**Kick-off: braided stainless hose, flange to sanitary clamp**

Our data-hall customers join the pump outlet of a coolant distribution unit to a fixed row header. The two pipes never line up exactly, and the pump shakes. We need a short braided stainless hose between them, flanged at one end and with a sanitary clamp end at the other. Plan for 300 a year.

**Connections**
- Header: ASME B16.5, NPS 4, Class 150, raised face. Outside 228.6 mm, eight 19.05 mm holes on a 190.5 mm circle, face 157.2 mm across. The holes' rotation varies from site to site.
- Pump: ASME BPE 4 inch clamp ferrule. Lip 118.9 mm, tube 101.6 mm, bore 97.4 mm.

**Duty**
- Water or 25% propylene glycol at 600 l/min, nowhere faster than 1.5 m/s.
- Working pressure 10 bar, which is the clamp joint's limit. Test at 15 bar; no burst below 30 bar.
- The pump pipe hangs free. It can follow the hose lengthwise, but no anchor takes pressure thrust.
- As the loop warms and cools, one end tilts 20 degrees or shifts 20 mm sideways, from straight to one side and back. Allow 10,000 such cycles under pressure.
- During fitting, one end may be swung 60 degrees.

**Limits**
- Overall length 500 mm at most. The pipe gap will be set to suit.
- Mass 10 kg at most, so that one person can swap it with hand tools on a drained line.

**Surroundings**
- It stands indoors beside powered racks. Apart from the two pipe joints, nothing may need retightening or replacing in ten years.
- The loop is stainless throughout; add no other wetted metal.
- Static charge must drain to the earthed pipework.

# The design

**What the pipes ask of the hose**

The pipe standards fix both ends, so my freedom lies between them. Four load cases matter: pressure, repeated movement, the pump's shaking and one large bend during fitting.

At 10 bar the liquid tries to stretch a corrugated hose. On a mean diameter of 110 mm the thrust is 1 MPa × π/4 × 110² = 9.5 kN. No anchor takes it, so it must pass through the hose from end to end.

The flow is easily met. The clamp end's 97.4 mm bore is the narrowest place, and 0.010 m³/s through 7,451 mm² runs at 1.34 m/s, where 1.5 m/s is allowed. I keep everything else wider.

**A metal core, because its ends can be welded**

Under the braid I could use a PTFE liner or a corrugated metal tube. The liner can be made to conduct, but its ends can only be squeezed onto a fitting. Such a joint can relax over ten years beside live racks. A metal core can be welded, drains static through its own wall and adds no other wetted material.

The core is 316 with a 0.4 mm wall, 103 mm bore and 117 mm crests. I choose ring corrugations over a helix: a ring can be cut square along one valley, which leaves an even edge for welding all round.

Each 7.52 mm corrugation has about 17.5 mm of wall along its curve, or 7.0 mm² of metal. The hoop stress at 10 bar is 1 × 110 × 7.52 / (2 × 7.0) = 59 MPa.

**One braid to carry the thrust**

The braid has 72 bands of twelve 0.5 mm wires, laid at 45 degrees. The 864 wires have 170 mm² together, so they carry 9,500 / (170 × cos 45°) = 79 MPa, or 119 MPa in the 15 bar test. Against a yield of about 205 MPa for annealed 316, one layer is enough. A second would add mass and stiffness.

The 6 mm bands lie 7.3 mm apart, centre to centre. Both directions together cover 1 − (1 − 6/7.3)² = 97% of the core.

**How long the flexing part must be**

I take 750 mm as the least bend radius for repeated movement and 250 mm at rest. The sideways shift decides the length. With both ends held parallel, the hose takes an S shape that is tightest at its ends, where the radius is L²/(6 × shift). For 20 mm at 750 mm radius, L must be √(6 × 750 × 20) = 300 mm.

I use 50 corrugations, 376 mm in all, with 336 mm free between the collars. That allows a 25 mm shift, or a 25.7 degree tilt in an even arc. The flange adds 30 mm and the ferrule 36 mm, which makes 442 mm overall.

**Keeping the weld out of the flexing**

Welding softens the last corrugations, and they would flex first. A collar at each end packs both wire layers onto the crests and holds them still. It is 16 mm long, starts at the crown of the first crest and ends 1 mm past the third.

A cap weld then joins the core's last flank, every wire and the collar's edge. The thrust goes from braid to cap to fitting, so the collar need carry none of it. I could crimp the ends instead, but that leaves a joint that relies on grip.

**A fixed flange, since the clamp end can turn**

A loose flange on a stub end would suit any hole position, but it needs another piece. The clamp joint seats at any rotation. The fitter bolts the flange first and closes the clamp last, and the hose stays untwisted. The flange can therefore be fixed.

A standard slip-on flange is bored about 116 mm for pipe. The hose's end reaches from 103 to 121 mm and would rest on less than 3 mm of metal. I make the flange with the standard outline, drilling and face, but bored 103 mm. The weld lies on a low hub, 134.9 mm across.

The fillet has 3.76 mm legs, so its throat is 2.7 mm. In plain pull it carries 9,500 / (π × 121 × 2.7) = 9 MPa; bending adds to this. A second pass inside the bore closes the wetted crevice, and at 30 mm from the gasket face it is within reach.

**A clamp end that rests on the hose**

A standard ferrule's tube is 101.6 mm outside and would slip into the 103 mm hose. A separate adapter ring would cure that at the price of another wetted weld. I turn ferrule and adapter in one piece, with a step 108 mm across. Its 30 degree cone centres in the hose's bore and forms the weld bevel.

**Making 300 a year**

- **Hose:** core and braid are bought together by the metre and cut to length.
- **Flange:** a ring is plasma-cut from 31.75 mm plate, turned on both sides and drilled in a jig. The 30 mm height leaves 1.75 mm of stock for the two faces. The gasket face and bore are turned in one chucking, so they run true.
- **Ferrule:** turned from hollow bar and polished. The gasket groove has a round floor, which a ball-ended mill can cut.
- **Collars:** strip is laser-cut, rolled, butt welded, deburred and swaged on the hose. The strip length is trimmed to each lot of braid.
- **Filler:** ER316L, bought and laid by TIG under an argon purge. The 316 is a low-carbon grade for the same welds.

**Order of assembly**

1. Cut the hose in a valley at both ends.
2. Slide on the collars, swage them and trim the wires.
3. Cap weld both ends and dress them flat.
4. Seat the ferrule's cone, tack it square and fill the bevel through to the bore.
5. Centre the flange with a plug through both bores, tack it, lay the fillet and seal inside.
6. Dress the welds and passivate.
7. Test with air under water, then with water at 15 bar.

**Check against the brief**

- **Connections:** met; both follow the standard sizes given, and the clamp end turns freely to suit the header's holes.
- **Flow speed:** met, 1.34 m/s at the narrowest bore against 1.5 m/s.
- **Working and test pressure:** to be tested. The wires' pull and the core's hoop stress are 79 and 59 MPa at 10 bar, but bending in the core's flanks, at the welds and in the ferrule's neck adds to the plain stresses there.
- **Burst above 30 bar:** to be tested. At a wire strength of 515 MPa the braid breaks near 10 × 515/79 = 65 bar.
- **Thrust without anchors:** to be tested. The braid carries it at 79 MPa, but the end welds and the ferrule's neck also bend under it.
- **Shift of 20 mm:** met on radius for pipes that line up, 943 mm at the tightest place of the S against 750 mm. Only 5 mm is left for a standing offset between the pipes, whose size the buyer must give before release; a larger one needs a longer hose.
- **Tilt of 20 degrees:** missed if the end tilts in place, where the radius falls below 336 / (4 × 0.349) = 241 mm. Keeping 750 mm there would take more than 1,050 mm of free hose, over the length limit. The hanging pipe must therefore swing about 77 mm sideways at the clamp as it tilts, which gives an even arc of 964 mm radius. The brief promises only that it follows lengthwise, so before release the buyer must confirm this swing or raise both the length and the mass limit, as the longer hose would bring the whole to over 11 kg.
- **10,000 cycles:** to be tested. I estimate about 21,000 from straight to a 750 mm radius.
- **Shaking of the pump:** not shown. I need its frequency and stroke from the buyer to work out the core's fatigue and whether the hose resonates.
- **60 degrees in fitting:** missed if the fitter only pushes the free end sideways, which bends the hose to about 336 / (2 × 1.047) = 160 mm near the fixed one, against 250 mm. Guided by hand into an even arc, it keeps 321 mm. Before release the hose needs a device that stops it from bending tighter than 250 mm, within the 1.9 kg left. The model still lacks this device.
- **Length:** met, 442 mm of the 500 mm allowed.
- **Mass and swap:** met, about 8.1 kg against 10 kg; the eight bolts and the clamp need only hand tools.
- **Ten years without attention:** to be tested. The hose is welded to both fittings, so nothing there needs retightening, but its life depends on the flexing.
- **Wetted metal and static:** met; all is welded 316, earthed through the flange bolts.

I see four weak spots. The first and third suit the movement that the brief describes; the second and fourth stay open. Bent to 750 mm on both sides of straight, the hose may last only about 1,000 cycles, so it must be installed to move one way. Nothing stops a fitter from bending it too tightly. The braid prevents stretching, so the hanging pipe must follow lengthwise. The low-hubbed flange should stay elastic to about 90 Nm on each bolt, an estimate still to be tested; beyond that it may dish. Before release the buyer must name the gasket and its bolt torque; if that is higher, the flange needs a thicker ring or a taller hub.

design.py (build123d, millimetres) builds the pieces and their assembly, and ends with product, the parts list, where each made piece names the folder of its shop programs. Its other words: bodies: what moves as one, the first standing still; joins: how the copies of a body hold; joints: a tree, each at 0 in the pose drawn; flexible: thin and springy; order: each copy with the way it comes from, and how far; show: about six seconds of the product at work; set: formed after fitting; flexes: a piece that bends as the hinge; yearly: how many are made in a year; spec: the ratings, loads, sizes and flows of such a product; tools: tool points with their payload.

FILE: design.py
from math import degrees, radians, tan

from build123d import *


# Hose: a DN100 corrugated core under one layer of braid, sold together by the metre
hose_len = 376
hose_d = 119.5
bend_radius = 250  # the least at rest; 750 for repeated flexing
hose_kg_per_m = 4.5
crest_d = 117
core_bore = 103
core_wall = 0.4
corrugations = 50
bands = 72
braid_angle = 45
wire_d = 0.5
band_w = 12 * wire_d  # the twelve wires of a band are drawn as one strip
# A band over two others: share of the way, rise. It is drawn 0.5 higher than the wires lie
arch = [(0.045, 0.45), (0.5, 0.75), (0.955, 0.45)]

# Collars: slid on with play, then swaged until both layers of wire are packed on the crests
collar_len = 16
collar_t = 1.21  # 18 gauge
collar_play = 0.8  # before swaging; the strips are cut to suit the braid of each lot of hose
collar_bore = crest_d + 4 * wire_d
collar_d = collar_bore + 2 * collar_t

# Flange with the outline, thickness, drilling and raised face of ASME B16.5, NPS 4, Class 150, bored to the hose
flange_d = 228.6
flange_t = 22.4
bolt_circle = 190.5
bolt_hole_d = 19.05
bolts = 8
raised_d = 157.2
raised_h = 1.6
hub_d = 134.9
hub_h = 6
hub_round = 1.5
rim_break = 1

# Clamp ferrule with the lip of ASME BPE 4 inch, in one piece with its heavy weld end; heights count from the hose's end
lip_d = 118.9
lip_t = 2.85
lip_angle = 20
tube_d = 101.6
ferrule_bore = 97.4
ferrule_h = 36
neck_round = 2.4
groove_circle = 110.3
groove_r = 2.3
groove_depth = 1.6
step_d = 108
step_h = 14
step_round = 4
nose_d = 101  # the cone of the weld bevel runs on into the hose's bore and centres the ferrule
bevel_angle = 30

# End welds: their filler metal is drawn as a piece at each end, without its ripples
fillet_crown = 0.7
bevel_crown = 1.4

edge_break = 0.5
lip_break = 0.3

pitch = hose_len / corrugations
crest_centre = (crest_d - core_wall) / 2 - pitch / 4
valley_centre = (core_bore + core_wall) / 2 + pitch / 4
cap_depth = pitch / 2
collar_reach = cap_depth + collar_len
free_len = hose_len - 2 * collar_reach
flange_top = raised_h + flange_t
hose_z = flange_top + hub_h
hose_top = hose_z + hose_len
height = hose_top + ferrule_h
nose_z, bevel_z = ((d - core_bore) / 2 / tan(radians(bevel_angle)) for d in (nose_d, step_d))
shoulder_z = step_h - (step_d - tube_d) / 2
rim_z = ferrule_h - lip_t
neck_z = rim_z - (lip_d - tube_d) / 2 * tan(radians(lip_angle))


def half_section(*points):
    """The outline to revolve, from (diameter, height) points."""
    Polygon(*[(d / 2, z) for d, z in points], align=None)


def corners(sketch, *points):
    """The vertices of a half section at these (diameter, height) points."""
    return [sketch.vertices().sort_by_distance((d / 2, z, 0))[0] for d, z in points]


def make_flange():
    with BuildPart() as flange:
        with BuildSketch(Plane.XZ) as half:
            half_section((core_bore, 0), (raised_d, 0), (raised_d, raised_h), (flange_d, raised_h),
                         (flange_d, flange_top), (hub_d, flange_top), (hub_d, hose_z), (core_bore, hose_z))
            fillet(corners(half, (hub_d, flange_top), (hub_d, hose_z)), hub_round)
            chamfer(corners(half, (flange_d, raised_h), (flange_d, flange_top)), rim_break)
            chamfer(corners(half, (core_bore, 0)), edge_break)
        revolve(axis=Axis.Z)
        with Locations((0, 0, flange_top)), PolarLocations(bolt_circle / 2, bolts):
            Hole(bolt_hole_d / 2)
        chamfer(flange.edges(Select.LAST).filter_by(GeomType.CIRCLE), edge_break)
    return flange.part


def make_core():
    # Ring corrugations, cut in a valley at both ends
    with BuildPart() as core:
        with BuildSketch(Plane.XZ):
            with BuildLine():
                for skin in (core_wall / 2, -core_wall / 2):
                    crest_r, valley_r = pitch / 4 + skin, pitch / 4 - skin
                    CenterArc((valley_centre, 0), valley_r, 90, 90)
                    for i in range(corrugations):
                        z = (i + 0.5) * pitch
                        Line((valley_centre, z - crest_r), (crest_centre, z - crest_r))
                        CenterArc((crest_centre, z), crest_r, -90, 180)
                        Line((crest_centre, z + crest_r), (valley_centre, z + crest_r))
                        CenterArc((valley_centre, z + pitch / 2), valley_r, 270, -180 if i < corrugations - 1 else -90)
                for z in (0, hose_len):
                    Line((core_bore / 2, z), (core_bore / 2 + core_wall, z))
            make_face()
        revolve(axis=Axis.Z)
    return core.part


def make_band(hand, first):
    """A band of the braid, right or left handed, that passes over two others and under two; at the collars it is packed flat."""
    radius = crest_d / 2 + wire_d
    turn = 360 / (bands / 2)
    lead = radius * radians(turn) / tan(radians(braid_angle))
    with BuildPart() as band:
        for i in range(-1, int(hose_len / lead) + 2):
            for share, rise in arch:
                way, side = i + share, hand * (-1) ** (i + first)
                z = (way + hand / 4) * lead
                lift = side * wire_d / 2
                if side > 0 and abs(z - hose_len / 2) < free_len / 2 - band_w:
                    lift += rise
                with BuildSketch(Rot(Z=(first + hand * way) * turn) * Pos(radius + lift, 0, z) * Rot(X=-hand * braid_angle)):
                    Rectangle(wire_d, band_w)
        loft(ruled=True)
        with Locations((0, 0, hose_len / 2)):
            Cylinder(hose_d, hose_len - 2 * cap_depth, mode=Mode.INTERSECT)
    return band.part


def make_hose():
    weave = [make_band(hand, first) for hand in (1, -1) for first in (0, 1)]
    return Compound([make_core(), *[place * band for band in weave for place in PolarLocations(0, bands // 4)]])


def make_collar(bore=collar_bore):
    """As swaged, or with a wider bore the ring that it is swaged from."""
    with BuildPart() as collar:
        with BuildSketch():
            Circle(bore / 2 + collar_t)
            Circle(bore / 2, mode=Mode.SUBTRACT)
        extrude(amount=collar_len * (collar_bore + collar_t) / (bore + collar_t))
    return collar.part


def make_ferrule():
    with BuildPart() as ferrule:
        with BuildSketch(Plane.XZ) as half:
            half_section((ferrule_bore, nose_z), (nose_d, nose_z), (step_d, bevel_z), (step_d, shoulder_z), (tube_d, step_h),
                         (tube_d, neck_z), (lip_d, rim_z), (lip_d, ferrule_h), (ferrule_bore, ferrule_h))
            fillet(corners(half, (step_d, shoulder_z)), step_round)
            fillet(corners(half, (tube_d, neck_z)), neck_round)
            chamfer(corners(half, (lip_d, rim_z), (lip_d, ferrule_h), (ferrule_bore, nose_z)), lip_break)
            with Locations((groove_circle / 2, ferrule_h - groove_depth + groove_r)):
                Circle(groove_r, mode=Mode.SUBTRACT)
        revolve(axis=Axis.Z)
    return ferrule.part


def make_end_weld(crown, *seam):
    """The weld metal at one end; z runs into the hose. The seam is the fitting's face, in (diameter, height) points from root to toe."""
    crest_r, valley_r = pitch / 4 + core_wall / 2, pitch / 4 - core_wall / 2
    seam = [(d / 2, z) for d, z in seam]
    with BuildPart() as weld:
        with BuildSketch(Plane.XZ):
            with BuildLine():
                # The cap weld fuses the core's last flank, every wire and the collar's edge
                CenterArc((valley_centre, 0), valley_r, 90, 90)
                Line((valley_centre, valley_r), (crest_centre, valley_r))
                CenterArc((crest_centre, cap_depth), crest_r, -90, 90)
                Line((crest_d / 2, cap_depth), (collar_d / 2, cap_depth))
                # The attachment weld lies on the cap, and its bead stops at the collar
                Polyline((core_bore / 2 + core_wall, 0), *seam)
                SagittaArc((collar_d / 2, cap_depth), seam[-1], crown)
            make_face()
        revolve(axis=Axis.Z)
    return weld.part


def make_flange_weld():
    """A fillet on the hub, as wide as the cap is deep."""
    return make_end_weld(fillet_crown, (collar_d + 2 * cap_depth, 0))


def make_ferrule_weld():
    """Fills the ferrule's bevel right through to the bore."""
    return make_end_weld(bevel_crown, (core_bore, 0), (step_d, -bevel_z))


if __name__ == "__main__":
    collar = make_collar()
    assembly = Compound(children=[
        Location((0, 0, 0)) * make_flange(),  # Flange-1
        Location((0, 0, hose_z)) * make_hose(),  # Braided hose-1
        Location((0, 0, hose_z + cap_depth)) * collar,  # Collar-1
        Location((0, 0, hose_top - collar_reach)) * collar,  # Collar-2
        Location((0, 0, hose_top)) * make_ferrule(),  # Ferrule-1
        Location((0, 0, hose_z)) * make_flange_weld(),  # Flange weld-1
        Location((0, 0, hose_top), (0, 180, 0)) * make_ferrule_weld(),  # Ferrule weld-1
    ])

steel = "stainless steel 316"  # dual-certified 316/316L, low in carbon for the welds
working_bar = 10
full_bend = round(degrees(free_len / bend_radius))
shown_bend = 40

product = {
    "name": "Braided stainless hose DN100, clamp ferrule to flange",
    "yearly": 300,
    "pieces": {
        "Flange": {"folder": "flange", "material": steel, "finish": "stainless steel"},
        "Braided hose": {"bought": f"corrugated stainless 316 hose DN100 with one wire braid, {hose_d} outside, 15 bar, by the metre, cut to {hose_len}",
                         "material": steel, "finish": "stainless steel", "flexible": True, "grams": round(hose_kg_per_m * hose_len)},
        "Collar": {"folder": "collar", "material": steel, "finish": "polished stainless steel", "set": True},
        "Ferrule": {"folder": "ferrule", "material": steel, "finish": "polished stainless steel"},
        "Flange weld": {"bought": "TIG filler ER316L, laid as cap and fillet weld", "material": steel, "finish": "stainless steel"},
        "Ferrule weld": {"bought": "TIG filler ER316L, laid as cap and bevel weld", "material": steel, "finish": "polished stainless steel"},
    },
    "bodies": {"flange end": ["Flange-1", "Flange weld-1", "Collar-1", "Braided hose-1"], "clamp end": ["Collar-2", "Ferrule weld-1", "Ferrule-1"]},
    "joins": [
        ["Collar-1", "Braided hose-1", "crimp"],
        ["Collar-2", "Braided hose-1", "crimp"],
        # All welds are TIG, all round, under an argon purge
        ["Flange weld-1", "Braided hose-1", "weld"],
        ["Flange weld-1", "Collar-1", "weld"],
        # A plug through both bores centres the flange for tacking; a pass in the bore seals the root of its weld
        ["Flange weld-1", "Flange-1", "weld"],
        ["Ferrule weld-1", "Braided hose-1", "weld"],
        ["Ferrule weld-1", "Collar-2", "weld"],
        ["Ferrule weld-1", "Ferrule-1", "weld"],
    ],
    "joints": [{"name": "bend", "type": "hinge", "on": "flange end", "moves": "clamp end", "at": [0, 0, hose_z + hose_len / 2],
                "axis": [0, 1, 0], "range": [-full_bend, full_bend], "flexes": "Braided hose-1"}],
    "order": [
        {"put": ["Braided hose-1"]},
        {"put": ["Collar-1"], "from": [0, 0, -1], "travel": 30},
        {"put": ["Collar-2"], "from": [0, 0, 1], "travel": 30},
        # Each end is cap welded here; its attachment weld, drawn in one with the cap, is laid once the fitting is on
        {"put": ["Flange weld-1"], "from": [0, 0, -1], "travel": 20},
        {"put": ["Ferrule weld-1"], "from": [0, 0, 1], "travel": 20},
        {"put": ["Ferrule-1"], "from": [0, 0, 1], "travel": 50},
        {"put": ["Flange-1"], "from": [0, 0, -1], "travel": 80},
    ],
    "show": [{"move": {"bend": shown_bend}, "seconds": 1.5}, {"move": {"bend": -shown_bend}, "seconds": 3},
             {"move": {"bend": 0}, "seconds": 1.5}],
    "spec": {
        "size": [flange_d, flange_d, height],
        "grams": 8100,
        "mates": [["Flange-1", f"PCD {bolt_circle}"], ["Flange-1", "ASME B16.5 NPS 4 Class 150 raised face"],
                  ["Ferrule-1", "ASME BPE 4 inch clamp ferrule"]],
        # The flange bolts, the clamp and both gaskets belong to the pipework; the line is drained for a swap
        "swap": {"pull": [0, -1, 0], "grip": "Flange-1", "tools": True},
        "loop": {"of": "PG25", "lpm": 600, "bar": working_bar},
        "flows": [{"of": "PG25", "bar": working_bar, "in": [0, 0, 2], "out": [0, 0, height - 2], "bore": 97}],
        "loads": [{"in": "Braided hose-1", "bar": working_bar}, {"in": "Ferrule-1", "bar": working_bar}],
    },
}
